Hi, our dealers keep asking for a proper kids' mountain bike for riders of about 8 to 12 who jump and ride trails. What they sell now is too heavy, and small hands can't stop it in the wet. It needs 24-inch mountain tyres (507 mm bead), 9/16 in pedals, which the dealer adds, and a bottle cage on two M5 screws 64 mm apart. White, red and blue are our colours, and they should show on the metal. Plan on 2,000 a year.

Riders weigh up to 60 kg. I want it under 14 kg without pedals and no longer than 1.7 m, so it fits across a car. The front should soak up at least 50 mm on a landing. At its lowest the saddle should be no more than 750 mm off the ground, and it should rise at least 100 mm. Wheels and saddle height get changed without tools. The gears should run from under 2 wheel turns per pedal turn to at least 2.5. The bar should turn 90 degrees each way without hitting the frame. Count on 1,000 N on a pedal, 600 N on a grip, 600 N pushing the front axle back and 600 N on the saddle. It will live in mud and in unheated sheds down to -20 °C, and must pass ISO 4210. Any village bike shop should have the wearing parts.

Dealers will sell it at about €1,200, so it can't cost us more than €480 boxed. We're a small welding and machining shop. Forming tools are dear for us, so one tool has to serve wherever it can, and assembly is by hand with a small press.

The designer's answer:

**1. What a 60 kg rider does to the bicycle**

With my mass estimate of 12.5 kg, rider and bicycle weigh 711 N. In a hard stop all of it can stand on the front wheel, with about half as much braking force. Along legs raked at 74 degrees that is 711 × 0.96 + 356 × 0.28 = 782 N. The 600 N on the front axle acts 437 mm below the place where the frame's main tubes meet, so the frame must take 262 N·m there.

**2. Springs at the front only**

A sprung rear wheel would need a swingarm, pivots and a shock within the 1.5 kg left below the limit. It would also add bearings that wear in mud. I keep the rear rigid and spend the money on the fork.

**3. A low frame of plain aluminium tube**

- The top tube meets the seat tube only 238 mm above the bracket, which keeps the seat tube to 284 mm and the saddle low.
- The down tube is 40 x 3 mm and the top tube 30 x 2.5 mm, in 6061. Steel of equal stiffness would need walls of 0.9 and 0.7 mm and weigh slightly less. But it dents more easily, and rusts inside, where water enters by the vents.
- Shared by stiffness, the 262 N·m gives about 62 MPa in the down tube and 55 MPa in the top tube. Welding leaves 6061 at roughly half its strength, so the whole frame is solution treated and aged to T6 afterwards.
- A down tube thinned by 1 mm over its middle 400 mm would save 0.12 kg. We have the mass to spare, so cost decides for plain tube.

**4. A short rear end round a fat tyre**

Stays of 378 mm let a child lift the front wheel. With a 930 mm wheelbase the bicycle is 1,544 mm long. The stays' outer faces stand 47 mm from the centreline at the front, and the chainring starts at 46.5 mm, so stays carried on straight would pass within about 1 mm of it and overhang the bracket shell. They end instead in a milled yoke that narrows beside the ring and leaves 9 mm ahead of the tyre.

**5. A bar that can spin in a crash**

Near 107 degrees of steering a fork cap passes directly under the down tube, with about 1.9 mm to spare. A square-ended gusset, 3 mm thick, would close that gap. Its end is therefore a swallowtail, which also leads the load into the tube's sides.

**6. A coil-sprung fork**

- An air spring would be lighter, but needs a pump and tight seals. A coil costs less and stands neglect.
- Wire of 4.4 mm, a mean diameter of 20.4 mm and 31 coils give 81,500 × 4.4⁴ / (8 × 20.4³ × 31) = 14.5 N/mm. With 4 mm of preload, the 782 N stop uses 50 mm. A screw adds up to 6 mm of preload.
- Rubber bumpers end the travel at 55 mm, with 11.5 mm left between tyre and crown. At 60 mm only 6.5 would be left, which mud can fill, and a wheel stopped so on a landing throws the child.
- Each leg slides on two stock steel-backed bushings, 30 x 34 x 20 mm. Acetal ones would lose their press fit below about -13 °C, and only a shoulder and the wiper would then keep them in place. Steel shrinks less than the cast leg, so these tighten in the cold.
- The stanchions are 30 mm 7075 tube with a 26 mm bore. The axle load bends them to 600 × 317 / (2 × 1,124) = 85 MPa at the crown.
- One casting carries both legs, the arch and the brake posts, so one die does it all. Its axle slots open 30 degrees forward of the legs' line, away from the brake's downward push. Lips 1.5 mm high are meant to hold the wheel if its release is left open, as ISO 4210 asks. But the open cam gives nearly 2 mm of slack, so one side could slip past its lip and then free the other. The lips must be raised above 2 mm.

**7. Stopping with small hands**

Rim brakes fade in mud and rub on a bent rim. Cables drag once they are dirty. I choose bought hydraulic discs with 160 mm rotors. At 1,500 N a pad they give 2 × 0.4 × 1,500 × 0.0726 = 87 N·m, or 284 N at the tyre. The hard stop in section 1 needs about 1,900 N a pad, so this brake falls a fifth short even in the dry. We must buy a brake with common pads that gives this from a child's hand, and more in the wet. Which one does has to be measured, dry and wet, with the pull of an eight-year-old's fingers.

**8. One chainring**

A 34-tooth ring and eight sprockets of 12 to 19 teeth give ratios of 1.79 to 2.83. A second ring would add a derailleur and a shifter for a range nobody asked for. The ring is a common flat one on four bolts, which any shop can supply. On the outer face of a flat spider it would sit 4 mm too far out for the sprockets, so the spider's arms step outward and hold it on their inner face. The cranks are 150 mm long, for short legs, and one forging die serves both. The left crank's 150 N·m twists the hollow steel spindle to about 195 MPa where the crank bolt's thread begins inside the flutes.

**9. Wheels in our colours**

We turn the hubs ourselves and anodise them red with the rims and cranks. Chainring, nipples and axle nuts are blue. Both hubs have their flanges 19 and 33 mm from the wheel's centre, so one 223.5 mm spoke serves all 56 places. The spokes cross twice, because radial ones can't carry brake torque.

**10. Bar and seat**

- Standard levers and grips need a 22.2 mm bar. With 1.6 mm of wall, 600 N at its end gives 600 × 261 / 498 = 315 MPa beside the stem. 6061 would yield, so the bar is 42CrMo4 hardened to 36 HRC.
- The post is 27.2 mm. At full height it sees 79 N·m, or 71 MPa.
- Cam levers hold the wheels and the post, and pass 15 degrees over centre so that they stay shut. A rod that unscrews from its cam pin frees its wheel, so each is held there by threadlocker and also staked: a punch, through the lever's slot, closes the pin's hole over the rod's end.

**Making it**

- Frame: saw and mitre the tubes, bend the seatstays soft, mill yoke and dropouts, weld, heat treat, then machine the seats and powder coat.
- Crown and cranks: forge with draft, age, then machine the fits.
- Fork lower: gravity die cast in A356, heat treat, bore, paint.
- Hubs, axles, stanchions, steerer, spindle: turn.
- Rims: extrude, roll, age, drill, anodise, and join with a bonded sleeve.
- Sprockets and rotors: laser cut and harden.
- Saddle shell, pad and grips: mould.
- Bought: brakes, shifter, derailleur, damper, chain, chainring, tyres, tubes, nipples, bearings, fork bushings, seals and screws. Standard bearings, a threaded 68 mm bracket and six-bolt rotors keep spares ordinary.

**Assembly**

1. Finish the frame; set the bottle cage's rivet nuts and fit the bracket cups.
2. Press the hub bearings, lace and true the wheels, and add tyres and rotors. Fit freehub and sprockets at the rear.
3. Press steerer and stanchions into the crown; the force for their 0.1 mm fits must first be worked out against our small press. Fit spring rod and damper, slide on the lower, then add spring and caps and tighten the feet.
4. Fit fork, stem and bar, then shifter, levers and grips.
5. Screw the quick releases' rods into their cam pins and stake them. Fit wheels, calipers, cranks, derailleur and chain.
6. Fit collar, post and saddle; set gears and brakes.

**Check against the brief**

| Target | Verdict |
|---|---|
| Under 14 kg | met, 12.5 kg |
| Up to 1.7 m long | met, 1,544 mm |
| 50 mm of front travel | met, 55 mm, the last 2.5 on rubber |
| Saddle at most 750 mm, rising 100 | met: at most about 690 mm with the nose tilted fully up; rises 132 mm, or about 120 if the saddle is slid fully back with its nose fully up, as its tail must then clear the tyre |
| Gears | met, 1.79 to 2.83 |
| Bar turns 90 degrees | met, 120 each way |
| Tyres, pedals, bottle cage | met: rims for a 507 mm bead, 9/16 in x 20 pedal threads, two M5 nuts 64 mm apart |
| Colours on the metal | met: white frame, red and blue anodised parts |
| Wearing parts from a village shop | met for tyres, tubes, chain, chainring, rotors and bearings; brake pads depend on the brake we buy; the sprockets are our own, so a stock eight-speed cassette must be tried on the freehub's standard splines; missed for the fork's bushings, a stock size that bearing merchants keep but few bicycle shops do, so our dealers must stock them |
| Tool-free wheels and saddle | met; the collar's grip on the post is to be tested |
| Pedal, grip and axle loads | to be tested; the sums above cover only the spindle's twist, the bar, stanchions and main tubes, so the spindle's bending, cranks, stem and steerer must be worked out first |
| 600 N on the saddle | to be tested: 71 MPa in the post, an estimated 420 MPa in the rail at worst |
| Small hands in the wet | missed: the brake gives 1,500 N a pad, where a hard stop takes 1,900 in the dry and more in the wet |
| ISO 4210 | to be tested, with the stronger brake and the higher fork lips |
| -20 °C | to be tested; the fork's steel-backed bushings tighten in the cold |
| €480 | not costed; plain tube, coil spring, single ring, shared crank die and one spoke length serve it, but parts, tools, labour and box must be priced for 2,000 a year before release |

Two more weak spots remain. The damper can be changed only with the fork lower off. The chainring comes off inward, so it can be changed only with the cranks out of the frame. They sit on tight splines and have no thread for a puller, which must be added.

Not yet in the model, and needed before release: the stronger brake, the higher fork lips and the cranks' puller thread.

design.py (build123d, millimetres) builds the pieces and their assembly, and ends with product, the parts list, where each made piece names the folder of its shop programs. Its other words: bodies: what moves as one, the first standing still; joins: how the copies of a body hold; joints: a tree, each at 0 in the pose drawn; stops: copies that meet at the end of a range; loops: pins that close a linkage; couples: gears, screws, belts and cables; followers: pushed along until they touch; rolls: how it runs on the floor; springs: their two ends; cables: drawn only; order: each copy with the way it comes from, and how far; show: about six seconds of the product at work; stands: false if it is held, hung or bolted down; along: threaded on before the wire is fixed; seat: steadied by a rider; carries: the load of its use; yearly: how many are made in a year; spec: the ratings, loads, sizes and flows of such a product. Part 1 of 4:

FILE: design.py
"""24-inch youth hardtail: welded aluminium frame, coil fork, disc brakes, 1 x 8 drive."""
from functools import cache
from math import acos, asin, atan2, cos, degrees, hypot, pi, radians, sin, tan

from build123d import *


# Geometry
TYRE_R, WHEELBASE, BRACKET_X, BRACKET_DROP = 307, 930, 377, 30
HEAD_ANGLE, SEAT_ANGLE, RAKE, CRANK_ANGLE = 74, 75, 44, -6

# Frame; heights run along the steering axis from the front axle, or along the seat tube from the bracket.
HEAD_D, HEAD_FOOT, HEAD_L = 48, 397, 101
HEAD_SEATS, HEAD_SEAT_L, HEAD_CONE = (52.1, 41.1), 4.45, 2  # IS52 and IS41: the bearings drop in and centre on 45 degree cones
TOP_D, TOP_WALL, TOP_AT_SEAT, TOP_AT_HEAD = 30, 2.5, 238, 472
DOWN_D, DOWN_WALL, DOWN_AT_HEAD = 40, 3, 462
SEAT_D, SEAT_BORE, SEAT_L, SLIT_W, SLIT_L, SEAT_RELIEF, SEAT_FIT_L = 32, 27.2, 284, 3, 30, 27.6, 130
SHELL_D, SHELL_W, BSA_D, BSA_MINOR, BSA_PITCH, BSA_L = 44, 68, 34.8, 33.7, 25.4 / 24, 14  # BSA 1.37 in x 24 tpi
STAY_W, STAY_WALL, STAY_R, CHAINSTAY_H, SEATSTAY_H = 12, 2.5, 4, 22, 18
CHAINSTAY_FROM, CHAINSTAY_TO, YOKE_HALF, YOKE_SLOPE_AT = 50, 295, 41, 35
SEATSTAY_FOOT, SEATSTAY_AT_SEAT, STAY_BEND_R, STAY_PLUG_L = (40, 66), 232, 60, 10
GUSSET_T, GUSSET_L, GUSSET_WRAP, GUSSET_TAIL, GUIDE_W = 3, 128, 60, 60, 9
VENT_D, HEAD_VENTS, SHELL_VENTS, STAY_VENT_D, STAY_VENT_AT = 5, (46, 76), (45, 105, 270), 3, 15  # each tube is vented and drains
BOTTLE_AT, BOTTLE_PITCH = 160, 64  # standard bottle cage
REAR_HALF, FRONT_HALF = 135 / 2, 100 / 2
STAY_HALF = REAR_HALF + STAY_W / 2
FRONT_THREAD, REAR_THREAD, FLARE_AT, LEAD_IN, LEAD_R = 9, 10, 5, 1.5, 4  # standard M9 x 1 and M10 x 1 axles
HANGER_T, HANGER_EYE, HANGER_SCREW = 8, (-17, -32), (-12.5, 8)
DROPOUT_MOUTH, HANGER_MOUTH = ((-14, -10.8), (14, -11.8)), [((4, -11), (16, -11)), ((-8, -42), (-8, -10))]

# Fork
LEG_X, LEG_Y, STROKE = 20, 65, 55
CROWN_FOOT, CROWN_PARTING, CROWN_TOP, NECK_D, NECK_TOP, BOSS_FOOT, BOSS_TOP = 373, 376, 395, 39.9, 409, 337, 373
STANCHION_D, STANCHION_BORE, STANCHION_FOOT, PLUG_THREAD, PLUG_L, AIR_HOLE = 30, 26, 94, 27, 10, (3, 14)
LEG_FOOT, LEG_FLOOR, LEG_TOP, LEG_BORE, BUSH_D, BUSH_AT, BUSH_L, WIPER_D, WIPER_L = 10, 16, 235, 31, 34, 110, 20, 38, 5
ARCH_BACK = [(22, LEG_TOP), (27.5, 256), (29, 345)]
FORK_END_T, FORK_LIP, FORK_SLOT_ANGLE, HOSE_LUG_AT = 7, 1.5, 30, 135
FORK_MOUTH = [((-20, -11.2), (6, -10.5)), ((6, -10.5), (16, -4.7))]  # edges beside the slot, from the axle
ROD_D, ROD_STUB, BUFFER_L, BUMPER_L, PISTON_L = 12, 17, 10, 21.5, 16
ROD_KEY, ROD_KEY_L, BUMPER_D, CAP_H, PRELOAD_SCREW, PRELOAD_PITCH, PRELOAD, SPRING_SEAT_T = 4, 5, 28.5, 8, (10, 16), 1.5, 6, 4
CAP_SEAT_D, CAP_SEAT_R, CAP_FLUTES, CAP_FLUTE_FOOT, PLUG_PINS, PIN_HOLE, PLUG_HEAD = 50, 5, (15, 8), 2.5, (-9, 9), 3, 4
PISTON_AT = STANCHION_FOOT + PLUG_L + BUFFER_L
SPRING_D, SPRING_WIRE, SPRING_L = 24.8, 4.4, BOSS_TOP - PLUG_L - SPRING_SEAT_T - PISTON_AT - PISTON_L  # 14.5 N/mm
PRESS, PLAY, BEARING_FIT, RUBBER_FIT = 0.1, 0.1, 0.02, 0.4

# Steering
STEERER_D, STEERER_SEAT, STEERER_BORE, STAR_NUT_D, STAR_NUT_SEAT = 28.6, 30, 23.4, 24, 26  # 1-1/8 in threadless
STEERER_FLANGE, STEERER_FLANGE_T, RACE_T, HEAD_BEARING_W, COVER_H, SPACER_H = 33, 2, 1.5, 7, 10, 14
COVER_AT = HEAD_FOOT + HEAD_L + 0.5
STEM_AT, STEM_H, STEM_L, STEM_W = COVER_AT + COVER_H + SPACER_H, 40, 40, 46
PINCH_X, PINCH_HALF, PINCH_PITCH, FACE_PITCH, FACE_GAP, FACE_T, LUG_GAP = -22, 10, 24, (32, 31), 1, 9, 10
BAR_D, BAR_WALL, BAR_BEND_R, GRIP_BORE, GRIP_L = 22.2, 1.6, 50, 21.6, 112
BAR_HALF = [(0, 50, 0), (-13, 122, 29), (-40, 284, 15)]
LEVER_AT, SHIFTER_AT, LEVER_DIP, BLADE_PIVOT, BLADE_SWING = -121, -136, 12, (56, -2), 14
SHIFT_PIVOT, SHIFT_DRUM = (34, -22, -2), 12

# Wheels
RIM_IN, RIM_OUT, BEAD_R, RIM_HALF, RIM_BED = 237, 259.5, 507 / 2, 15, 2.2
RIM_SLEEVE_ARC, RIM_SLEEVE_WALL, RIM_BUTT = 10, 1.5, 0.01
SPOKES, CROSS, SPOKE_D, SPOKE_THREAD, SPOKE_L, ELBOW, SPOKE_HEAD, SPOKE_HEAD_T, SPOKE_THREAD_L = 28, 2, 2, 2.3, 223.5, 4.4, 3.8, 1.2, 10
FLANGE_D, FLANGE_T, SPOKE_PCD, SPOKE_HOLE, NEAR_FLANGE, FAR_FLANGE = 70, 3, 62, 2.7, 19, 33
SPOKE_SINK, FLANGE_TAPER, FLANGE_WINDOW, FLANGE_WINDOWS = 4.2, 1, 7, (24.5, 7, 90 / 14)
NIPPLE_HOLE, NIPPLE_ACCESS, VALVE_HOLE, FRONT_VALVE, REAR_VALVE = 4.2, 7.5, 8.5, 54, -38
BLOCKS, SECTORS, CASING_R, TREAD = 132, 12, 25, 3
CASING_AT = TYRE_R - TREAD - CASING_R
HUB_BORE, HUB_BEARING_D, HUB_BEARING_W = 15, 28, 7  # bearing 6902-2RS
HUB_SEAT, HUB_INSIDE, FRONT_OVERHANG, REAR_OVERHANG = HUB_BEARING_D - BEARING_FIT, 24, 2, 5.5
AXLE_BORE, AXLE_KEY, AXLE_KEY_L, CAP_D, CAP_FLATS, CAP_FLAT_L = 5.3, 5.5, 5, 19, 17, 4.5
SERRATIONS, SERRATION, SERRATED_FROM = 30, 0.3, 11
FRONT_ROTOR, REAR_ROTOR, ROTOR_D, ROTOR_T, ROTOR_PCD, ROTOR_BOLTS, ROTOR_PILOT = -39.5, -52, 160, 1.8, 44, 6, 2  # six-bolt standard
FRONT_END, REAR_END = ROTOR_PILOT - FRONT_ROTOR, ROTOR_PILOT - REAR_ROTOR
FRONT_TIP, REAR_TIP = FRONT_HALF + FORK_END_T - FORK_LIP - 1, REAR_HALF + STAY_W - 2
POST_PLANE, POSTS, POST_OFFSET, POST_DEPTH, PAD_AT, PAD_ANGLE, PAD_GAP = 56, (20, 94), 9.1, 13, (57, 45), 38, 0.3  # post mount, 74 mm
IS_HOLES = [(35.2, 18.7), (35.2, 69.7)]  # IS mount, 51 mm
REAR_BRAKE_ANGLE, ADAPTER_T = 137, 11

# Freehub
RATCHET_AT, RATCHET_W, RATCHET_D, RATCHET_TEETH, RATCHET_TIP, RATCHET_ROOT = 14, 9, 44, 24, 17.3, 19
SEAL_BORE, SEAL_D, SEAL_W, SEAL_AT = 40, 47, 4, RATCHET_AT + RATCHET_W
PAWLS, PAWL_R, PAWL_W, PAWL_SPRING_AT, PAWL_SPRING_FOOT, PAWL_SPRING_L = 3, 14, 8, -4.6, 9.8, 4.3
FREEHUB_END, FREEHUB_BEARINGS, AXLE_SPACER_L, LOCKRING_THREAD, LOCKRING_L = 62.5, (26.5, 47), 13.5, 30.5, 6
FREEHUB_BORE, LOCKRING_DEPTH, SPACER_COLLAR_D, SPACER_COLLAR_W = 18.6, 7, 27.5, 2
SPLINE_D, SPLINE_FLOOR, SPLINE_TAB, SPLINE_RUN_OUT = 34.8, 15.9, 32.5, 1.5  # HG cassette standard
SPLINES = [(angle, 6.4 if angle else 7.6) for angle in range(0, 360, 40)]  # place and width; the wide slot times the sprockets
PAWL_LEAD = -360 / RATCHET_TEETH * 2  # from the pawl's pivot round to the tooth that it drives

# Drive
PITCH, ROLLER_D, RING_TEETH, PULLEY_TEETH, SPROCKETS = 12.7, 7.75, 34, 11, range(12, 20)
SPROCKET_T, SPROCKET_STEP, SMALLEST_AT, IN_GEAR = 1.8, 4.8, 62, 15
TIP_T, TAPER_L, RAMP_W, RAMP_DEPTH, GATE_DROP = 0.9, 4, 6, 0.5, 1.2  # ISO 606 side relief
CHAINLINE = SMALLEST_AT - (IN_GEAR - SPROCKETS[0]) * SPROCKET_STEP
CASSETTE_AT = SMALLEST_AT - (len(SPROCKETS) - 1) * SPROCKET_STEP - SPROCKET_T / 2
GUIDE_PULLEY, TENSION_PULLEY, LINK_ANGLE, LINK, KNUCKLE_PINS = (29, -69), (15, -127), -28, (50, -10), [(15, 90), (15, 79)]
CAGE_PIVOT, CAGE_SWING, BARREL_FLOOR, BARREL_TOP, CAGE_SPRING_R = (68, 0), [-12, 13], CHAINLINE + 6, CHAINLINE + 13, 7
SPINDLE_D, SPINDLE_HALF, FLUTES, FLUTE_R, FLUTE_AT, FLUTE_FROM, SPLINE_FIT = 24, 72.5, 6, 4.5, 14.2, 46.5, 0.06
CRANK_BOLT, CRANK_BOLT_L, CRANK_THREAD_L, CRANK_WASHER_T, SPINDLE_LEAD = 16, 28, 22, 7, 4
DRIVE_BOLT, DRIVE_BOLT_AT, DRIVE_BOLT_L, SLEEVE_BORE, CUP_BORE, WAVE_H = 8, 32, 16, 26, 29, 1
CUP_W, CUP_THREAD_L, CUP_NECK, CUP_NOTCHES, CRANK_WASHER_D = 12, 11, 3, (SHELL_D / 2 + 0.5, 16), 27
SPIDER_AT, SPIDER_T, RING_BCD, RING_ARMS, RING_T, RING_RECESS, RING_BAND, TOOTH_T, TOOTH_H = 46.5, 4, 104, (4, 45), 7, 84, 128, 2, 3.3  # RING_T: ring and spider arm together
CRANK_AT, CRANK_L, CRANK_W, ARM_T, CRANK_WEB = SPIDER_AT + SPIDER_T, 150, 31, 14, 22
RING_HOLE, RING_BOLT_L = 10, 8.5  # standard chainring bolts with sleeve nuts
PEDAL_D, PEDAL_PITCH = 25.4 * 9 / 16, 25.4 / 20  # 9/16 in x 20 tpi

# Seat
POST_TOP, POST_L, POST_BORE, RAIL_AT, RAIL_D, RAIL_HALF, RAIL_BEND_R = 320, 240, 23, 346, 8, 22, 8.5  # 8 mm rails, as on jump saddles
CRADLE_R, RAIL_BOLT_X, COLLAR_H, COLLAR_LIP, COLLAR_LIP_BORE, COLLAR_BOLT_X, COLLAR_HALF = 16, 23, 18, 4, 28, -25, 12
HEAD_HALF, SPIGOT_L, RAIL_SCREW_AT, CLAMP_HALF = 13.5, 35, 7, (RAIL_BOLT_X + 6, RAIL_HALF + 6)
HEAD_DIMPLE, HEAD_DIMPLE_AT = 6, 5
BALL_SEAT, RAIL_SCREW_HOLE, RAIL_SCREW_L, BARREL_D, BARREL_AT, CLAMP_SLOT = 10, 7.5, 37, 8, 11, (18, 5.5)
TAIL_X, TAIL_HALF, RAIL_TAIL, SOCKET_L, SOCKET_PLAY, NOSE_SCREW, NOSE_WASHER_T, RAIL_NOSE = -68, 34, 31.5, 14, 0.8, 100, 2, 26.5
RAIL = [(TAIL_X, TAIL_HALF, RAIL_TAIL), (TAIL_X, TAIL_HALF, 11), (TAIL_X, RAIL_HALF, 0), (44, RAIL_HALF, 0), (84, RAIL_BEND_R, RAIL_NOSE),
        (NOSE_SCREW + RAIL_BEND_R, RAIL_BEND_R, RAIL_NOSE)]
SADDLE = [(-110, 30, 28, 26), (-103, 46, 26, 43), (-88, 59, 18, 48), (-68, 65, 11, 48), (-45, 63, 10, 46), (-18, 52, 17, 45), (15, 37, 26, 46),
          (50, 27, 29, 48), (85, 24, 27, 49), (112, 23, 24, 48), (131, 18, 24, 43), (140, 13, 25, 34), (144, 9, 26, 24)]  # along, half width, rim, top
PAD_T, SADDLE_SHELL_T = 6, 2.5
CAM_R, CAM_LIFT, CAM_PIN_D, CAM_W, NUT_D, NUT_L, SKEWER_D = 7.5, 1, 9, 14, 19, 13, 4.5
CAM_SEAT_D, CAM_SEAT_T, CAM_SEAT_R, SKEWER_WASHER_T = 14, 4, 10, 2.5
CAM_SLOT_W, CAM_SLOT_TO = 5.5, 2.5
CAM_PIVOT = CAM_SEAT_T + CAM_R + CAM_LIFT - 0.06  # the cam is drawn into its seat
SKEWER_TOP, FORK_RECESS = CAM_PIVOT + 3.5, NUT_D + 0.6

UP = (Align.CENTER, Align.CENTER, Align.MIN)
CUT = Mode.SUBTRACT
FLIP = Rot(180, 0, 0)


def side(origin, toward):
    """Axes in the side view: X toward a point, Z toward the drive side."""
    return Plane(origin, x_dir=toward - origin, z_dir=(0, -1, 0)).location


def point(place, *xyz):
    return (place * Pos(*xyz)).position


def way(place, *xyz):
    return point(place, *xyz) - place.position


def polar(r, angle, z=0):
    return Vector(r * cos(radians(angle)), r * sin(radians(angle)), z)


REAR = Pos(0, 0, TYRE_R) * Rot(90, 0, 0)
FRONT = Pos(WHEELBASE, 0, 0) * REAR
BRACKET = REAR * Pos(BRACKET_X, -BRACKET_DROP)
FORK = Pos(FRONT.position) * Rot(0, HEAD_ANGLE - 90, 0) * Pos(-RAKE, 0, 0)
SEAT = Pos(BRACKET.position) * Rot(0, SEAT_ANGLE - 90, 0)
TOP = side(point(SEAT, 0, 0, TOP_AT_SEAT), point(FORK, 0, 0, TOP_AT_HEAD))
DOWN = side(BRACKET.position, point(FORK, 0, 0, DOWN_AT_HEAD))
CHAINSTAY = side(REAR.position, BRACKET.position)
SEATSTAY = side(point(REAR, *SEATSTAY_FOOT), point(SEAT, 0, 0, SEATSTAY_AT_SEAT))
STAY_FOOT = Pos(0, 0, STAY_W / 2) * REAR.inverse() * SEATSTAY
TOP_L = (point(FORK, 0, 0, TOP_AT_HEAD) - TOP.position).length
DOWN_L = (point(FORK, 0, 0, DOWN_AT_HEAD) - DOWN.position).length
SEATSTAY_L = (point(SEAT, 0, 0, SEATSTAY_AT_SEAT) - SEATSTAY.position).length
SEATSTAY_PATH = [(0, 0, STAY_HALF), (35, 0, STAY_HALF), (215, 0, 42), (SEATSTAY_L, 0, 7)]
CHAINSTAY_SPLAY = degrees(atan2(STAY_HALF - YOKE_HALF, CHAINSTAY_TO - CHAINSTAY_FROM))
CHAINSTAY_L = hypot(STAY_HALF - YOKE_HALF, CHAINSTAY_TO - CHAINSTAY_FROM)
YOKE_L = hypot(BRACKET_X, BRACKET_DROP) - CHAINSTAY_TO
BAR_PATH = [(x, -y, z) for x, y, z in BAR_HALF[::-1]] + BAR_HALF
RAIL_PATH = [(x, -y, z) for x, y, z in RAIL] + RAIL[::-1]
BRAKE_TABS = [tuple(point(Rot(0, 0, REAR_BRAKE_ANGLE) * FLIP, *at))[:2] for at in IS_HOLES]
DERAILLEUR = Pos(*HANGER_EYE) * Rot(0, 0, LINK_ANGLE)
POST_Y = -FRONT_ROTOR + ROTOR_T / 2 + POST_OFFSET
# The tubes that others are mitred to: a place on the axis, with Z along it, and the diameter
HEAD_TUBE = FORK * Pos(0, 0, TOP_AT_HEAD), HEAD_D
SEAT_TUBE = SEAT * Pos(0, 0, TOP_AT_SEAT), SEAT_D
SHELL = BRACKET, SHELL_D
DOWN_TUBE = DOWN * Pos(DOWN_L / 2, 0, 0) * Rot(0, 90, 0), DOWN_D


def outline(*corners):
    """A face through corners (x, y) or (x, y, radius)."""
    with BuildSketch() as sketch:
        Polygon(*[c[:2] for c in corners], align=None)
        for x, y, radius in (c for c in corners if len(c) == 3):
            fillet(sketch.vertices().sort_by_distance((x, y, 0))[0], radius)
    face = sketch.face()
    return face if face.normal_at().Z > 0 else -face


def mirrored(half):
    """Corners on one side of the x axis, and back along the other."""
    return [*half, *[(x, -y, *r) for x, y, *r in half[::-1]]]


def turned(*corners):
    """A solid about Z through corners (diameter, z) or (diameter, z, radius)."""
    with BuildPart() as part:
        with BuildSketch(Plane.XZ):
            add(outline(*[(d / 2, *rest) for d, *rest in corners]))
        revolve(axis=Axis.Z)
    return part.part


def ring(bore, d, length):
    return turned((bore, 0), (d, 0), (d, length), (bore, length))


def bent(corners, radius):
    """The centre line of stock that is bent at each corner."""
    corners, edges = [Vector(c) for c in corners], []
    start = corners[0]
    for a, b, c in zip(corners, corners[1:], corners[2:]):
        u, v = (b - a).normalized(), (c - b).normalized()
        reach = radius * tan(radians(u.get_angle(v)) / 2)
        if (b - u * reach - start).length > 0.01:
            edges.append(Edge.make_line(start, b - u * reach))
        start = b + v * reach
        edges.append(Edge.make_tangent_arc(b - u * reach, u, start))
    return Wire([*edges, Edge.make_line(start, corners[-1])])


def rod(start, along, d, length):
    """A cylinder from a point: a hole to cut, or a boss to add."""
    return Solid.make_cylinder(d / 2, length, Plane(start, z_dir=along))


def mitres(place, *tubes):
    return [place.inverse() * at * Solid.make_cylinder(d / 2, 800, Plane.XY.offset(-400)) for at, d in tubes]


# ---------------------------------------------------------------- frame
# TIG-welded, then solution treated and aged to T6; the beads are not drawn

def make_head_tube():
    (low, high), foot, top = HEAD_SEATS, HEAD_SEAT_L, HEAD_L - HEAD_SEAT_L
    with BuildPart() as part:
        add(turned((low, 0), (56, 0), (56, 6, 15), (HEAD_D, 17, 15), (HEAD_D, HEAD_L), (high, HEAD_L), (high, top), (high - 2 * HEAD_CONE, top - HEAD_CONE),
                   (high - 2 * HEAD_CONE, HEAD_L - 12), (41, HEAD_L - 16), (41, 14), (low - 2 * HEAD_CONE, foot + HEAD_CONE), (low, foot)))
        add([rod((0, 0, z), (-1, 0, 0), VENT_D, HEAD_D) for z in HEAD_VENTS], mode=CUT)
    return part.part


def make_top_tube():
    with BuildPart() as part:
        with BuildSketch(Plane.YZ):
            Circle(TOP_D / 2)
            Circle(TOP_D / 2 - TOP_WALL, mode=CUT)
        extrude(amount=TOP_L)
        add(mitres(TOP, SEAT_TUBE, HEAD_TUBE, DOWN_TUBE), mode=CUT)
    return part.part


def make_down_tube():
    with BuildPart() as part:
        with BuildSketch(Plane.YZ):
            Circle(DOWN_D / 2)
            Circle(DOWN_D / 2 - DOWN_WALL, mode=CUT)
        extrude(amount=DOWN_L)
        add(mitres(DOWN, SHELL, HEAD_TUBE), mode=CUT)
        add([rod((BOTTLE_AT + k * BOTTLE_PITCH, 0, 0), (0, 1, 0), 7, DOWN_D) for k in range(2)], mode=CUT)
    return part.part


def make_seat_tube():
    with BuildPart() as part:
        add(ring(SEAT_BORE, SEAT_D, SEAT_L))
        Cylinder(SEAT_RELIEF / 2, SEAT_L - SEAT_FIT_L, align=UP, mode=CUT)
        add(mitres(SEAT, SHELL, DOWN_TUBE), mode=CUT)
        with BuildSketch(Plane.YZ):
            with Locations((0, SEAT_L)):
                SlotOverall(2 * SLIT_L, SLIT_W, rotation=90)
        extrude(amount=-SEAT_D, mode=CUT)
    return part.part


def make_bracket_shell():
    half = SHELL_W / 2
    with BuildPart() as part:
        add(turned((BSA_D, -half), (SHELL_D, -half), (SHELL_D, half), (BSA_D, half), (BSA_D, half - BSA_L), (BSA_MINOR, half - BSA_L),
                   (BSA_MINOR, BSA_L - half), (BSA_D, BSA_L - half)))
        add([rod((0, 0, 0), polar(1, angle), VENT_D, SHELL_D) for angle in SHELL_VENTS], mode=CUT)
    return part.part

def make_gusset():
    # Its swallowtail feeds the load into the down tube's sides, and lets the fork's caps pass under it
    with BuildPart() as part:
        with BuildSketch(Plane.YZ.offset(DOWN_L - GUSSET_L)):
            Circle(DOWN_D / 2 + GUSSET_T)
            Circle(DOWN_D / 2, mode=CUT)
            Polygon((0, 0), polar(-2 * DOWN_D, -GUSSET_WRAP), polar(-2 * DOWN_D, GUSSET_WRAP), align=None, mode=Mode.INTERSECT)
        extrude(amount=GUSSET_L - 10)
        split(bisect_by=Plane((DOWN_L - GUSSET_L, 0, 0), z_dir=polar(1, GUSSET_TAIL)))
        add(mitres(DOWN, HEAD_TUBE), mode=CUT)
    return part.part


def make_yoke():
    half, out, inner = CHAINSTAY_H / 2, YOKE_HALF + STAY_W / 2, YOKE_HALF - STAY_W / 2
    with BuildPart() as part:
        with BuildSketch(Plane.XZ):
            add(outline(*mirrored([(YOKE_L, 20), (54, 20, 25), (5, out - 0.7, 15), (0, out), (0, inner), (4.5, inner - 0.5, 8.5), (21, 10, 14)])))
            add(outline(*mirrored([(53, 12, 4.5), (33, 19, 4.5)])), mode=CUT)
        extrude(amount=half, both=True)
        with BuildSketch():
            Polygon((YOKE_SLOPE_AT, half), (YOKE_L, half - 7), (YOKE_L, half), align=None)
            with Locations((YOKE_L, 0)):
                Circle(SHELL_D / 2)
        extrude(amount=out, both=True, mode=CUT)
    return part.part

def make_chainstay():
    with BuildPart() as part:
        with BuildSketch(Plane.YZ.offset(-5)):
            RectangleRounded(CHAINSTAY_H, STAY_W, STAY_R)
            RectangleRounded(CHAINSTAY_H - 2 * STAY_WALL, STAY_W - 2 * STAY_WALL, STAY_R - STAY_WALL, mode=CUT)
        extrude(amount=CHAINSTAY_L + 10)
        normal = Vector(1, 0, tan(radians(CHAINSTAY_SPLAY)))
        split(bisect_by=Plane((0, 0, 0), z_dir=normal))
        split(bisect_by=Plane((CHAINSTAY_L, 0, 0), z_dir=-normal))
        add(rod((STAY_VENT_AT, 0, 0), (0, 0, -1), STAY_VENT_D, STAY_W), mode=CUT)
    return part.part


def make_seatstay(hand):
    with BuildPart() as part:
        with BuildSketch(Plane.YZ):
            with Locations((0, hand * STAY_HALF)):
                RectangleRounded(SEATSTAY_H, STAY_W, STAY_R)
                RectangleRounded(SEATSTAY_H - 2 * STAY_WALL, STAY_W - 2 * STAY_WALL, STAY_R - STAY_WALL, mode=CUT)
        sweep(path=bent([(x, y, hand * z) for x, y, z in SEATSTAY_PATH], STAY_BEND_R))
        add(mitres(SEATSTAY, SEAT_TUBE), mode=CUT)
        add(rod((STAY_VENT_AT, 0, hand * STAY_HALF), (0, 0, -hand), STAY_VENT_D, STAY_W), mode=CUT)
    return part.part


def axle_slot(d):
    """Open toward -y, with a flared mouth."""
    half = (d + PLAY) / 2
    with BuildSketch() as sketch:
        Circle(half)
        add(outline(*mirrored([(0, half), (FLARE_AT, half), (FLARE_AT + 10, half + 5), (45, half + 5)])), rotation=-90)
    return sketch.face()


def beside(edge):
    """The line from which an edge's lead-in rises; the metal lies left of the edge."""
    a, b = (Vector(end) for end in edge)
    return [end + (b - a).normalized().cross(Vector(0, 0, LEAD_R - LEAD_IN)) for end in (a, b)]


def lead_in(edge, up):
    """A chamfer that guides the hub's cap onto the face z = 0, which looks up (1) or down (-1)."""
    a, b = beside(edge)
    with BuildPart() as part:
        with BuildSketch(Plane(a, b - a, (0, 0, -up))):
            SlotCenterPoint(((b - a).length / 2, 0), (0, 0), 2 * LEAD_R)
        extrude(amount=LEAD_R - 1, taper=45)
    return part.part


def stay_plug(stock):
    """The spigot that stands in a seatstay and backs its weld."""
    with BuildPart() as part:
        with BuildSketch(Plane.YZ):
            if stock:
                Rectangle(SEATSTAY_H, STAY_W)
            else:
                RectangleRounded(SEATSTAY_H - 2 * STAY_WALL - PLAY, STAY_W - 2 * STAY_WALL - PLAY, STAY_R - STAY_WALL)
        extrude(amount=STAY_PLUG_L)
    return STAY_FOOT * part.part


def make_dropout(hand, stock=False):
    low = [tuple(point(REAR.inverse() * CHAINSTAY, x, y * CHAINSTAY_H / 2))[:2] for x, y in ((0, -1), (CHAINSTAY_FROM, -1), (CHAINSTAY_FROM, 1), (19, 1))]
    high = [tuple(point(REAR.inverse() * SEATSTAY, x, y * SEATSTAY_H / 2))[:2] for x, y in ((-21, -1), (0, -1), (0, 1), (-24, 1))]
    back = [(*high[3], 15)] if hand > 0 else [(31, 72, 4), (28, 88, 7), (13, 84, 7), (6, 56, 12), (-24, 43, 9)]  # brake tabs
    with BuildPart() as part:
        with BuildSketch():
            add(outline(*low[:3], (*low[3], 18), (*high[0], 15), *high[1:3], *back, (-22, 14, 25), (-20, -11, 8)))
            add(axle_slot(REAR_THREAD), mode=CUT)
            add(outline((-13, 20, 3), (5, 20, 4), (12, 46, 15), (26, 59, 3), (18, 64, 3), (9, 51, 15)), mode=CUT)
            add(outline((18, -8, 3), (42, -9, 3), (18, 7, 3)), mode=CUT)
            with Locations(*([HANGER_SCREW] if hand > 0 else BRAKE_TABS)):
                Circle(2 if hand > 0 else 3.3, mode=CUT)
        extrude(amount=STAY_W)
        add(stay_plug(stock))
        if hand > 0:
            with BuildSketch():
                add(outline((-30, -20), (14, -20), (14, 16, 5), (-30, 16)))  # the hanger's seat
            extrude(amount=HANGER_T, mode=CUT)
        else:
            add(Pos(0, 0, STAY_W) * lead_in(DROPOUT_MOUTH, 1), mode=CUT)
    return part.part


def make_hanger():
    x, y = HANGER_EYE
    with BuildPart() as part:
        with BuildSketch():
            stop = [(x - 11, y - 4, 8), (x - 4, y - 8.5, 1.6), (x - 6, y - 14, 1)]  # for the derailleur's angle screw
            add(outline((14, -11, 1), (14, 16, 5.5), (-19, 16, 3), (-21, -10, 20), *stop, (x + 9, y - 10, 9), (x + 9, -11)))
            add(axle_slot(REAR_THREAD), mode=CUT)
            with Locations(HANGER_EYE):
                Circle(5, mode=CUT)  # M10 x 1
        extrude(amount=HANGER_T)
        add([lead_in(edge, -1) for edge in HANGER_MOUTH], mode=CUT)
        with Locations(Pos(*HANGER_SCREW) * FLIP):
            CounterSinkHole(2.25, 4.5, counter_sink_angle=90)
    return part.part


def make_cable_guide():
    with BuildPart() as part:
        with BuildSketch():
            add(outline((-9, 0), (9, 0), (6, 7.5, 3.5), (-6, 7.5, 3.5)))
            with Locations((0, 3.6)):
                SlotOverall(8, 3.5, mode=CUT)
        extrude(amount=GUIDE_W / 2, both=True)
    return part.part


def make_caliper_adapter():
    low, high = POSTS
    with BuildPart() as part:
        with BuildSketch():
            add(outline((POST_PLANE, low - 7), (POST_PLANE, low + 6), (39, low + 10, 4), (39, high - 34, 6), (47, high - 14, 6), (POST_PLANE, high - 7),
                        (POST_PLANE, high + 7), (38, high + 7, 5), (27, high - 22, 8), (27, low - 9, 7)))
            with Locations(*IS_HOLES):
                Circle(3, mode=CUT)
        extrude(amount=ADAPTER_T / 2, both=True)
        add([rod((POST_PLANE, y, 0), (-1, 0, 0), 6, POST_DEPTH) for y in POSTS], mode=CUT)
    return part.part


# ---------------------------------------------------------------- fork and steering

def crown_forging(stock):
    with BuildPart() as part:
        add(turned((0, CROWN_FOOT), (55.5, CROWN_FOOT, 2), (56, CROWN_PARTING), (53.5 - stock / 8, CROWN_TOP + stock), (0, CROWN_TOP + stock)))
        add(turned((0, CROWN_TOP), (NECK_D + 3.8 * stock, CROWN_TOP), (NECK_D + 2.2 * stock, NECK_TOP + stock), (0, NECK_TOP + stock)))
        for s in (-1, 1):
            with Locations((LEG_X, s * LEG_Y)):
                add(turned((0, BOSS_FOOT), (36, BOSS_FOOT, 2), (40, CROWN_PARTING), (39.5, CROWN_PARTING + 1.5), (0, CROWN_PARTING + 1.5)))
            for x, y, half, above, below in ((1, 12, 23, 18, 2), (LEG_X, LEG_Y - 5, 17, 1.4, 36)):
                with BuildSketch(Plane((x, s * y, CROWN_PARTING), (1, 0, 0), (0, -1, 0))):
                    with BuildLine():
                        Spline((half, 0), (0, above), (-half, 0), tangents=((-0.15, 1), (-0.15, -1)), tangent_scalars=(above / half, above / half))
                        Spline((-half, 0), (0, -below), (half, 0), tangents=((0.1, -1), (0.1, 1)), tangent_scalars=(below / half, below / half))
                    make_face()
            loft()
    return part.part


def make_crown():
    with BuildPart() as part:
        add(crown_forging(0))
        add(rod((0, 0, CROWN_FOOT - 10), (0, 0, 1), STEERER_SEAT, 50), mode=CUT)
        add(rod((0, 0, CROWN_FOOT + STEERER_FLANGE_T), (0, 0, -1), STEERER_FLANGE + 0.5, 10), mode=CUT)
        add([rod((LEG_X, s * LEG_Y, BOSS_FOOT - 10), (0, 0, 1), STANCHION_D, 60) for s in (-1, 1)], mode=CUT)
        with Locations(*[(LEG_X, s * LEG_Y, BOSS_TOP) for s in (-1, 1)]):  # the caps' seats run into the arms with a radius, against fatigue
            add(turned((0, 0), (CAP_SEAT_D, 0, CAP_SEAT_R), (CAP_SEAT_D, 20), (0, 20)), mode=CUT)
    return part.part


def make_steerer():
    # Pressed into the crown from below, up to its flange
    seat, top = NECK_TOP - CROWN_FOOT, STEM_AT + STEM_H - 3 - CROWN_FOOT
    return turned((STEERER_BORE, 0), (STEERER_FLANGE, 0), (STEERER_FLANGE, STEERER_FLANGE_T), (STEERER_SEAT + PRESS, STEERER_FLANGE_T),
                  (STEERER_SEAT + PRESS, seat), (STEERER_D - PLAY / 2, seat + 5), (STEERER_D - PLAY / 2, top),
                  (STAR_NUT_D, top), (STAR_NUT_D, top - STAR_NUT_SEAT), (STEERER_BORE, top - STAR_NUT_SEAT))


def make_stanchion():
    length, seat, (d, z) = BOSS_TOP - STANCHION_FOOT, BOSS_FOOT - STANCHION_FOOT, AIR_HOLE
    with BuildPart() as part:
        add(turned((PLUG_THREAD, 0), (STANCHION_D - PLAY, 0), (STANCHION_D - PLAY, seat - 1), (STANCHION_D + PRESS, seat), (STANCHION_D + PRESS, length),
                   (PLUG_THREAD, length), (PLUG_THREAD, length - PLUG_L - 2), (STANCHION_BORE, length - PLUG_L - 2), (STANCHION_BORE, PLUG_L + 2),
                   (PLUG_THREAD, PLUG_L + 2)))
        add(rod((0, 0, z), (0, 1, 0), d, STANCHION_D), mode=CUT)  # lets the air out of the lower leg
    return part.part


def make_top_cap():
    with BuildPart() as part:
        add(turned((0, -PLUG_L), (PLUG_THREAD, -PLUG_L), (PLUG_THREAD, -2), (25, -2), (25, 0), (32, 0), (32, 2), (27, 2), (27, CAP_H, 2.5), (0, CAP_H)))
        with BuildSketch(Plane.XY.offset(CAP_FLUTE_FOOT)):
            with PolarLocations(*CAP_FLUTES):
                Circle(3)
        extrude(amount=CAP_H, mode=CUT)
    return part.part


def make_preload_cap():
    # A screw in its middle drives the spring's seat down, to suit the rider's weight
    with BuildPart() as part:
        add(make_top_cap())
        Hole(PRELOAD_SCREW[0] / 2)
    return part.part


def make_spring_seat():
    d, spigot = STANCHION_BORE - 0.6, SPRING_D - 2 * SPRING_WIRE - 0.6
    return turned((0, 0), (d, 0), (d, -SPRING_SEAT_T), (spigot, -SPRING_SEAT_T), (spigot, -SPRING_SEAT_T - 5), (0, -SPRING_SEAT_T - 5))


def make_guide_plug():
    with BuildPart() as part:
        add(turned((ROD_D + 0.2, -PLUG_HEAD), (29, -PLUG_HEAD), (29, 0), (25, 0), (25, 2), (PLUG_THREAD, 2), (PLUG_THREAD, PLUG_L), (ROD_D + 0.2, PLUG_L)))
        add([rod((x, 0, -PLUG_HEAD), (0, 0, 1), PIN_HOLE, PLUG_HEAD) for x in PLUG_PINS], mode=CUT)  # for a pin spanner
    return part.part


def key_socket():
    """In the foot of each rod: a hexagon key holds the rod while its nut is tightened."""
    with BuildPart() as part:
        with BuildSketch(Plane.XY.offset(-ROD_STUB)):
            RegularPolygon(ROD_KEY / 2, 6, major_radius=False)
        extrude(amount=ROD_KEY_L)
        add(rod((0, 0, -ROD_STUB), (0, 0, 1), ROD_KEY - PLAY, ROD_KEY_L + 2))
    return part.part


def make_spring_rod():
    length, d = PISTON_AT - LEG_FLOOR, ROD_D
    with BuildPart() as part:
        add(turned((0, -ROD_STUB), (8, -ROD_STUB), (8, -2.5), (6.2, -2.5), (6.2, 0), (d, 0), (d, length), (6.2, length), (6.2, length + 2.5), (8, length + 2.5),
                   (8, length + PISTON_L - 1), (0, length + PISTON_L - 1)))
        add(key_socket(), mode=CUT)
    return part.part


def make_spring_piston():
    with BuildPart() as part:
        add(ring(8, STANCHION_BORE - 0.6, PISTON_L))
        with Locations(*[(x, 0, PISTON_L) for x in PLUG_PINS]):
            Hole(PIN_HOLE / 2)  # for the guide plug's pin spanner
    return part.part


def make_fork_spring():
    return ring(SPRING_D - 2 * SPRING_WIRE, SPRING_D, SPRING_L)


def make_bushing():
    # Two in each leg, on its shoulder and under the wiper; pressing one in closes its bore by as much as the fit
    return ring(STANCHION_D + 1.5 * PRESS, BUSH_D + PRESS, BUSH_L)


def make_bumper():
    # It cushions the end of the stroke, and fills the leg's bore while the tyre is still clear of the crown
    return ring(ROD_D - RUBBER_FIT, BUMPER_D, BUMPER_L)


def make_buffer():
    return ring(ROD_D - RUBBER_FIT, 20, BUFFER_L)


def lower_casting(stock):
    # Cast in a die, and heat treated to T6 before it is machined
    axle = RAKE - LEG_X
    with BuildPart() as arch:
        with BuildSketch(Plane.YZ.offset(8)):
            add(outline(*mirrored([(160, LEG_Y + 12), (280, LEG_Y + 12, 70), (341, 38, 45)])), rotation=90)
            add(outline(*mirrored([(150, LEG_Y - 16), (272, LEG_Y - 18, 50), (315, 25, 28)])), rotation=90, mode=CUT)
        extrude(amount=32, taper=5)
        with BuildSketch(Plane.XZ):
            add(outline((0, 165), (15, 165), (36, 245, 80), (38, 345), *ARCH_BACK[::-1], (0, LEG_TOP)))
        extrude(amount=2 * LEG_Y, both=True, mode=Mode.INTERSECT)
    with BuildPart() as leg:
        with BuildSketch(Plane.XZ):
            add(outline((0, -12), (axle + 12, -10, 4), (axle + 12, 13, 10), (8, 52), (0, 53)))
        extrude(amount=-LEG_Y)
        with BuildSketch(Plane.XY.offset(-20)):
            Polygon((0, FRONT_HALF - 2.5), (40, FRONT_HALF - 0.5), (40, FRONT_HALF + FORK_END_T + 0.5), (0, FRONT_HALF + FORK_END_T + 2.5), align=None)
        extrude(amount=80, mode=Mode.INTERSECT)
        with Locations((0, LEG_Y)):
            add(turned((0, LEG_FOOT - 3), (39, LEG_FOOT - 1, 5), (39.5, 24, 2), (37.5, 26), (39, BUSH_AT), (39, LEG_TOP - 32, 30), (43.5, LEG_TOP - 18, 20),
                       (43.5, LEG_TOP), (0, LEG_TOP)))
    with BuildPart() as web:  # carries the brake's thrust from the posts into the leg
        low, high = POSTS
        with BuildSketch(Plane.YZ):
            with Locations((POST_Y + 0.5, (low + high) / 2 + 12)):
                Rectangle(8, high - low + 24)
        extrude(amount=axle - POST_PLANE, taper=2.5)
        with BuildSketch(Plane.XZ):
            add(outline((0, low), (-29, low), (-29, low + 5), (-17.5, low + 13, 6), (-17.5, high - 22, 12), (-29, high - 5), (-29, high + 5), (-8, high + 22), (0, high + 23)))
        extrude(amount=-LEG_Y, mode=Mode.INTERSECT)
    with BuildPart() as part:
        add([arch.part, leg.part, leg.part.mirror(Plane.XZ)])
        with Locations(*[Location((0, POST_Y, z), (0, -90, 0)) for z in POSTS]):
            Cone(6.9, 6.9 - (POST_PLANE - axle + stock) / 23, POST_PLANE - axle + stock, align=UP)
        with Locations(Location((0, LEG_Y - 6, HOSE_LUG_AT), (0, -90, 0))):
            Cone(4.5, 3, 30, align=UP)
        add(web.part)
    return part.part


def make_lower():
    axle = RAKE - LEG_X
    with BuildPart() as part:
        add(lower_casting(0))
        with Locations((0, -LEG_Y), (0, LEG_Y)):
            add(turned((0, 0), (8.5, 0), (8.5, LEG_FLOOR), (LEG_BORE, LEG_FLOOR), (LEG_BORE, BUSH_AT), (BUSH_D, BUSH_AT), (BUSH_D, LEG_TOP - WIPER_L),
                       (WIPER_D, LEG_TOP - WIPER_L), (WIPER_D, LEG_TOP), (0, LEG_TOP)), mode=CUT)
        with BuildSketch(Plane.XY.offset(LEG_FOOT)):
            Rectangle(4 * LEG_X, 4 * LEG_Y)
            with Locations(*[(axle + 2, s * (FRONT_HALF + FORK_END_T / 2)) for s in (-1, 1)]):
                Rectangle(28, FORK_END_T, mode=CUT)
        extrude(amount=-30, mode=CUT)
        # The slots open forward, across the brake's thrust, and recesses keep a slack quick release in
        with BuildSketch(Plane.XZ):
            with Locations(Location((axle, 0), FORK_SLOT_ANGLE)):
                add(axle_slot(FRONT_THREAD))
        extrude(amount=LEG_Y, both=True, mode=CUT)
        add([rod((axle, s * (FRONT_HALF + FORK_END_T - FORK_LIP), 0), (0, s, 0), FORK_RECESS, 5) for s in (-1, 1)], mode=CUT)
        add([Pos(axle, s * FRONT_HALF) * (Plane.XZ * lead_in(edge, s)) for edge in FORK_MOUTH for s in (-1, 1)], mode=CUT)
        add([rod((axle - POST_PLANE, POST_Y, z), (1, 0, 0), 6, POST_DEPTH) for z in POSTS], mode=CUT)
    return part.part


def make_crown_race():
    return turned((NECK_D - PRESS, 0), (44, 0), (44, RACE_T - 0.5), (41, RACE_T + 1), (NECK_D - PRESS, RACE_T + 1))


def headset_outer_ring(bore, d):
    return turned((bore, 0), (d, 0), (d, HEAD_BEARING_W - HEAD_CONE), (d - 2 * HEAD_CONE, HEAD_BEARING_W), (bore, HEAD_BEARING_W))


def make_headset_cover():
    return turned((STEERER_D, 0), (33, 0), (33, 0.5), (HEAD_D - 1, 0.5), (HEAD_D - 1, 4, 2), (37, COVER_H), (STEERER_D, COVER_H))


def make_headset_spacer():
    return ring(STEERER_D, 37, SPACER_H)


def make_headset_cap():
    return turned((6.6, -2), (STEERER_D - 0.4, -2), (STEERER_D - 0.4, 0), (35, 0), (35, 2), (24, 4.5), (11, 4.5), (11, 0.5), (6.6, 0.5))


def make_stem():
    face = STEM_L - FACE_GAP
    with BuildPart() as part:
        with BuildSketch() as plan:
            Circle(19)
            add(outline(*mirrored([(0, 16), (17, 16, 8), (face - 15, STEM_W / 2, 6), (face, STEM_W / 2)])))
            add(outline(*mirrored([(0, PINCH_HALF), (PINCH_X - 7, PINCH_HALF, 2)])))
            fillet(plan.vertices().filter_by_position(Axis.X, -19, 12), 5.5)
            Circle(STEERER_D / 2, mode=CUT)
            Rectangle(STEM_L, SLIT_W, align=(Align.MAX, Align.CENTER), mode=CUT)
        extrude(amount=STEM_H / 2, both=True)
        with BuildSketch(Plane.XZ):
            with Locations((STEM_L, 0)):
                Circle(BAR_D / 2)
            with Locations((PINCH_X - 12, 0)):
                SlotOverall(30, LUG_GAP)
        extrude(amount=STEM_W, both=True, mode=CUT)
        for z in (-PINCH_PITCH / 2, PINCH_PITCH / 2):
            add([rod((PINCH_X, 0, z), (0, 1, 0), 5.5, PINCH_HALF), rod((PINCH_X, 0, z), (0, -1, 0), 5, PINCH_HALF)], mode=CUT)
        with Locations(Plane.YZ.offset(face)):
            with GridLocations(*FACE_PITCH, 2, 2):
                Hole(2.5, 12)
    return part.part


def make_faceplate():
    with BuildPart() as part:
        with BuildSketch():
            add(outline(*mirrored([(FACE_GAP, STEM_H / 2 + 1), (FACE_T, STEM_H / 2 + 1, 2), (FACE_T, 11, 1), (BAR_D / 2 + 5, 8, 8)])))
            Circle(BAR_D / 2, mode=CUT)
        extrude(amount=STEM_W / 2, both=True)
        add([rod((0, y * FACE_PITCH[1] / 2, z * FACE_PITCH[0] / 2), (1, 0, 0), 5.5, 20) for y in (-1, 1) for z in (-1, 1)], mode=CUT)
    return part.part

def make_handlebar():
    # Heat-treated chromoly, as jump bars are. One diameter throughout, without a bulge at the stem
    path = bent(BAR_PATH, BAR_BEND_R)
    with BuildPart() as part:
        with BuildSketch(Plane(path @ 0, z_dir=path % 0)):
            Circle(BAR_D / 2)
            Circle(BAR_D / 2 - BAR_WALL, mode=CUT)
        sweep(path=path)
    return part.part


def make_grip():
    ribs = [(d, z + dz) for z in range(12 - GRIP_L, -10, 4) for d, dz in ((28.5, 0), (30, 0.8), (30, 2.2), (28.5, 3))]
    return turned((0, 0), (GRIP_BORE, 0), (GRIP_BORE, -GRIP_L), (31, -GRIP_L, 1), (31, 8 - GRIP_L, 1), (28.5, 10 - GRIP_L), *ribs, (28.5, -7), (32, -5, 1),
                  (32, 4, 2.5), (0, 4))

# ---------------------------------------------------------------- wheels

@cache
def lacing():
    """For each spoke: its hole in the flange, its own place, and the place of its nipple. Outside the flange, its head or its elbow lies in a countersink."""
    spokes = []
    for k in range(SPOKES):
        angle, lead = (k + 0.5) * 360 / SPOKES, 1 if k % 4 < 2 else -1
        hole = polar(SPOKE_PCD / 2, angle + lead * CROSS * 720 / SPOKES, -FAR_FLANGE if k % 2 else NEAR_FLANGE)
        seat, through = polar(RIM_IN + RIM_BED - 0.6, angle), Vector(0, 0, lead if k % 2 else -lead)
        head_seat = (FLANGE_T - (SPOKE_SINK - SPOKE_HEAD) * (through.dot(hole) > 0)) / 2
        corner = hole - through * (ELBOW - head_seat)
        for _ in range(3):
            along = (seat - corner).normalized()
            elbow = (through - along * through.dot(along)).normalized()
            tilt = acos(elbow.dot(through))
            corner = hole - elbow * (ELBOW - head_seat / cos(tilt) - SPOKE_HEAD / 2 * tan(tilt))
        spokes.append((hole, Plane(corner, elbow, along).location, Plane(seat, elbow, along).location))
    return spokes


def rim_chamber():
    return outline(*mirrored([(RIM_IN + RIM_BED, 4.8), (RIM_IN + 4.6, 9), (RIM_IN + 10.5, RIM_HALF - 1.5), (BEAD_R - 1.4, RIM_HALF - 1.5), (BEAD_R - 1.4, 9.5),
                              (BEAD_R - 4.4, 5.5)]))


def rim_section():
    # Double wall, with hooked seats for a 507 mm bead
    with BuildSketch() as sketch:
        add(outline(*mirrored([(RIM_IN, 4.5), (RIM_IN + 3.5, 10), (RIM_IN + 10, RIM_HALF), (RIM_OUT, RIM_HALF), (RIM_OUT, RIM_HALF - 2.5), (RIM_OUT - 1.5, RIM_HALF - 2.5),
                               (RIM_OUT - 2, RIM_HALF - 1.6), (BEAD_R, RIM_HALF - 1.6), (BEAD_R, 9), (BEAD_R - 3, 5)])))
        add(rim_chamber(), mode=CUT)
    return sketch.face()


def sleeve_section():
    with BuildSketch() as sketch:
        add(rim_chamber())
        offset(amount=-PLAY / 2, kind=Kind.INTERSECTION)
        offset(amount=-RIM_SLEEVE_WALL, kind=Kind.INTERSECTION, mode=CUT)
    return sketch.face()


def make_rim_sleeve():
    # Bonded into both ends of the hoop, opposite the valve, it closes the rim and keeps the ends in line
    with BuildPart() as part:
        with BuildSketch(Plane.XZ.rotated((0, 0, 180 - RIM_SLEEVE_ARC / 2))):
            add(sleeve_section())
        revolve(axis=Axis.Z, revolution_arc=RIM_SLEEVE_ARC)
    return part.part


def make_rim():
    with BuildPart() as part:
        with BuildSketch(Plane.XZ.rotated((0, 0, 180 + RIM_BUTT / 2))):
            add(rim_section())
        revolve(axis=Axis.Z, revolution_arc=360 - RIM_BUTT)
        drill = turned((0, -6), (NIPPLE_HOLE, -6), (NIPPLE_HOLE, -0.2), (NIPPLE_ACCESS, 0.8), (NIPPLE_ACCESS, 16), (0, 16))
        add([nipple * drill for _, _, nipple in lacing()], mode=CUT)
        add(rod((RIM_IN - 5, 0, 0), (1, 0, 0), VALVE_HOLE, 25), mode=CUT)  # Schrader valve
    return part.part


def make_spoke():
    with BuildPart() as part:
        with BuildSketch(Plane.YZ.offset(ELBOW)):
            Circle(SPOKE_D / 2)
        sweep(path=bent([(ELBOW, 0, 0), (0, 0, 0), (0, 0, SPOKE_L)], SPOKE_D))
        add(rod((ELBOW, 0, 0), (1, 0, 0), SPOKE_HEAD, SPOKE_HEAD_T))
        add(rod((0, 0, SPOKE_L), (0, 0, -1), SPOKE_THREAD, SPOKE_THREAD_L))
    return part.part


def flange(z, before, after):
    # Its outer face tapers from the holes to the rim, as the spokes lean
    low, high = z - FLANGE_T / 2, z + FLANGE_T / 2
    rim = [(FLANGE_D, low), (FLANGE_D, high - FLANGE_TAPER), (SPOKE_PCD, high)] if z > 0 else [(SPOKE_PCD, low), (FLANGE_D, low + FLANGE_TAPER), (FLANGE_D, high)]
    return [(before, low, 3), *rim, (after, high, 3)]


def hub_shell(rotor, corners, spoke_holes):
    end = rotor - ROTOR_PILOT
    with BuildPart() as part:
        add(turned((HUB_INSIDE, end + HUB_BEARING_W), (HUB_SEAT, end + HUB_BEARING_W), (HUB_SEAT, end), (33.8, end), (33.8, rotor), (53, rotor), *corners))
        with Locations(*[Pos(at) * Rot(180 * (at.Z < 0), 0, 0) * Pos(0, 0, FLANGE_T / 2) for at in spoke_holes]):
            CounterSinkHole(SPOKE_HOLE / 2, SPOKE_SINK / 2, FLANGE_T + 0.5, 90)
        with PolarLocations(ROTOR_PCD / 2, ROTOR_BOLTS):
            add(rod((0, 0, rotor), (0, 0, 1), 5, 10), mode=CUT)
    return part.part


def make_front_hub():
    corners = [*flange(-NEAR_FLANGE, 53, 30)[:-1], (30, FLANGE_T / 2 - NEAR_FLANGE, 8), (30, FAR_FLANGE - FLANGE_T / 2, 8), *flange(FAR_FLANGE, 30, 36)[1:], (36, FRONT_END),
               (HUB_SEAT, FRONT_END), (HUB_SEAT, FRONT_END - HUB_BEARING_W), (HUB_INSIDE, FRONT_END - HUB_BEARING_W)]
    with BuildPart() as part:
        add(hub_shell(FRONT_ROTOR, corners, [point(FLIP, *hole) for hole, _, _ in lacing()]))
        with PolarLocations(*FLANGE_WINDOWS):
            add(rod((0, 0, FAR_FLANGE + FLANGE_T), (0, 0, -1), FLANGE_WINDOW, 10), mode=CUT)
    return part.part


def make_rear_hub():
    mouth, seat = SEAL_AT + SEAL_W, RATCHET_AT - 1 - HUB_BEARING_W
    corners = [*flange(-FAR_FLANGE, 53, 30)[:-1], (30, FLANGE_T / 2 - FAR_FLANGE, 8), (30, seat - 6, 8), (52, RATCHET_AT - 4, 4),
               *flange(NEAR_FLANGE, 52, 52)[:-1], (52, NEAR_FLANGE + FLANGE_T / 2), (52, mouth),
               (SEAL_D, mouth), (SEAL_D, SEAL_AT), (RATCHET_D, SEAL_AT), (RATCHET_D, RATCHET_AT), (HUB_SEAT, RATCHET_AT), (HUB_SEAT, seat), (HUB_INSIDE, seat)]
    return hub_shell(REAR_ROTOR, corners, [hole for hole, _, _ in lacing()])


def axle(left, right, journal, thread, end):
    d, root = HUB_BORE - 0.02, thread - 1.4
    stub = [(d, journal), (root, journal), (root, journal + 2), (thread, journal + 2), (thread, end), (AXLE_BORE, end)]
    with BuildPart() as part:
        add(turned(*[(across, -z) for across, z in stub[::-1]], (d, left), (18, left), (18, right), (d, right), *stub))
        with BuildSketch(Plane.XY.offset(-end), Plane.XY.offset(end - AXLE_KEY_L)):  # a hexagon key holds the axle while a cap is turned
            RegularPolygon(AXLE_KEY / 2, 6, major_radius=False)
        extrude(amount=AXLE_KEY_L, mode=CUT)
    return part.part


def make_front_axle():
    return axle(HUB_BEARING_W - FRONT_END, FRONT_END - HUB_BEARING_W, FRONT_END + FRONT_OVERHANG, FRONT_THREAD, FRONT_TIP)


def make_rear_axle():
    return axle(HUB_BEARING_W - REAR_END, RATCHET_AT - 1 - HUB_BEARING_W, REAR_END + REAR_OVERHANG, REAR_THREAD, REAR_TIP)


@cache
def serrations():
    """What is cut from a face at z = 0, which looks up, to leave radial teeth that bite into a dropout."""
    with BuildPart() as groove:
        with BuildSketch(Plane.YZ.offset(SERRATED_FROM / 2 - 0.3)):
            half = SERRATION * tan(radians(60))
            Polygon((0, -SERRATION), (half, 0), (-half, 0), align=None)
        extrude(amount=5)
    with BuildPart() as part:
        add(rod((0, 0, 0), (0, 0, -1), SERRATED_FROM, 0.5))
        with PolarLocations(0, SERRATIONS):
            add(groove.part)
    return part.part


def end_cap(length, overhang, thread):
    # Screwed onto the axle against the bearing, it keeps the hub whole when the wheel is out
    socket = overhang + 0.5
    with BuildPart() as part:
        add(turned((HUB_BORE, 0), (CAP_D, 0), (CAP_D, length - 0.8), (CAP_D - 1.6, length), (thread, length), (thread, socket), (HUB_BORE, socket)))
        with Locations(*[(0, s * (CAP_FLATS + 2) / 2, length - CAP_FLAT_L) for s in (-1, 1)]):
            Box(CAP_D, 2, CAP_FLAT_L, align=UP, mode=CUT)
        add(Pos(0, 0, length) * serrations(), mode=CUT)
    return part.part


def make_front_end_cap():
    return end_cap(FRONT_HALF - FRONT_END, FRONT_OVERHANG, FRONT_THREAD)


def make_rear_end_cap():
    return end_cap(REAR_HALF - REAR_END, REAR_OVERHANG, REAR_THREAD)


def make_axle_spacer():
    return ring(HUB_BORE + 0.2, 18, AXLE_SPACER_L)


def make_freehub_spacer():
    # Its collar keeps it in line between the freehub's bearings while the axle is out
    with BuildPart() as part:
        add(make_axle_spacer())
        with Locations((0, 0, (AXLE_SPACER_L - SPACER_COLLAR_W) / 2)):
            add(ring(HUB_BORE + 0.2, SPACER_COLLAR_D, SPACER_COLLAR_W))
    return part.part
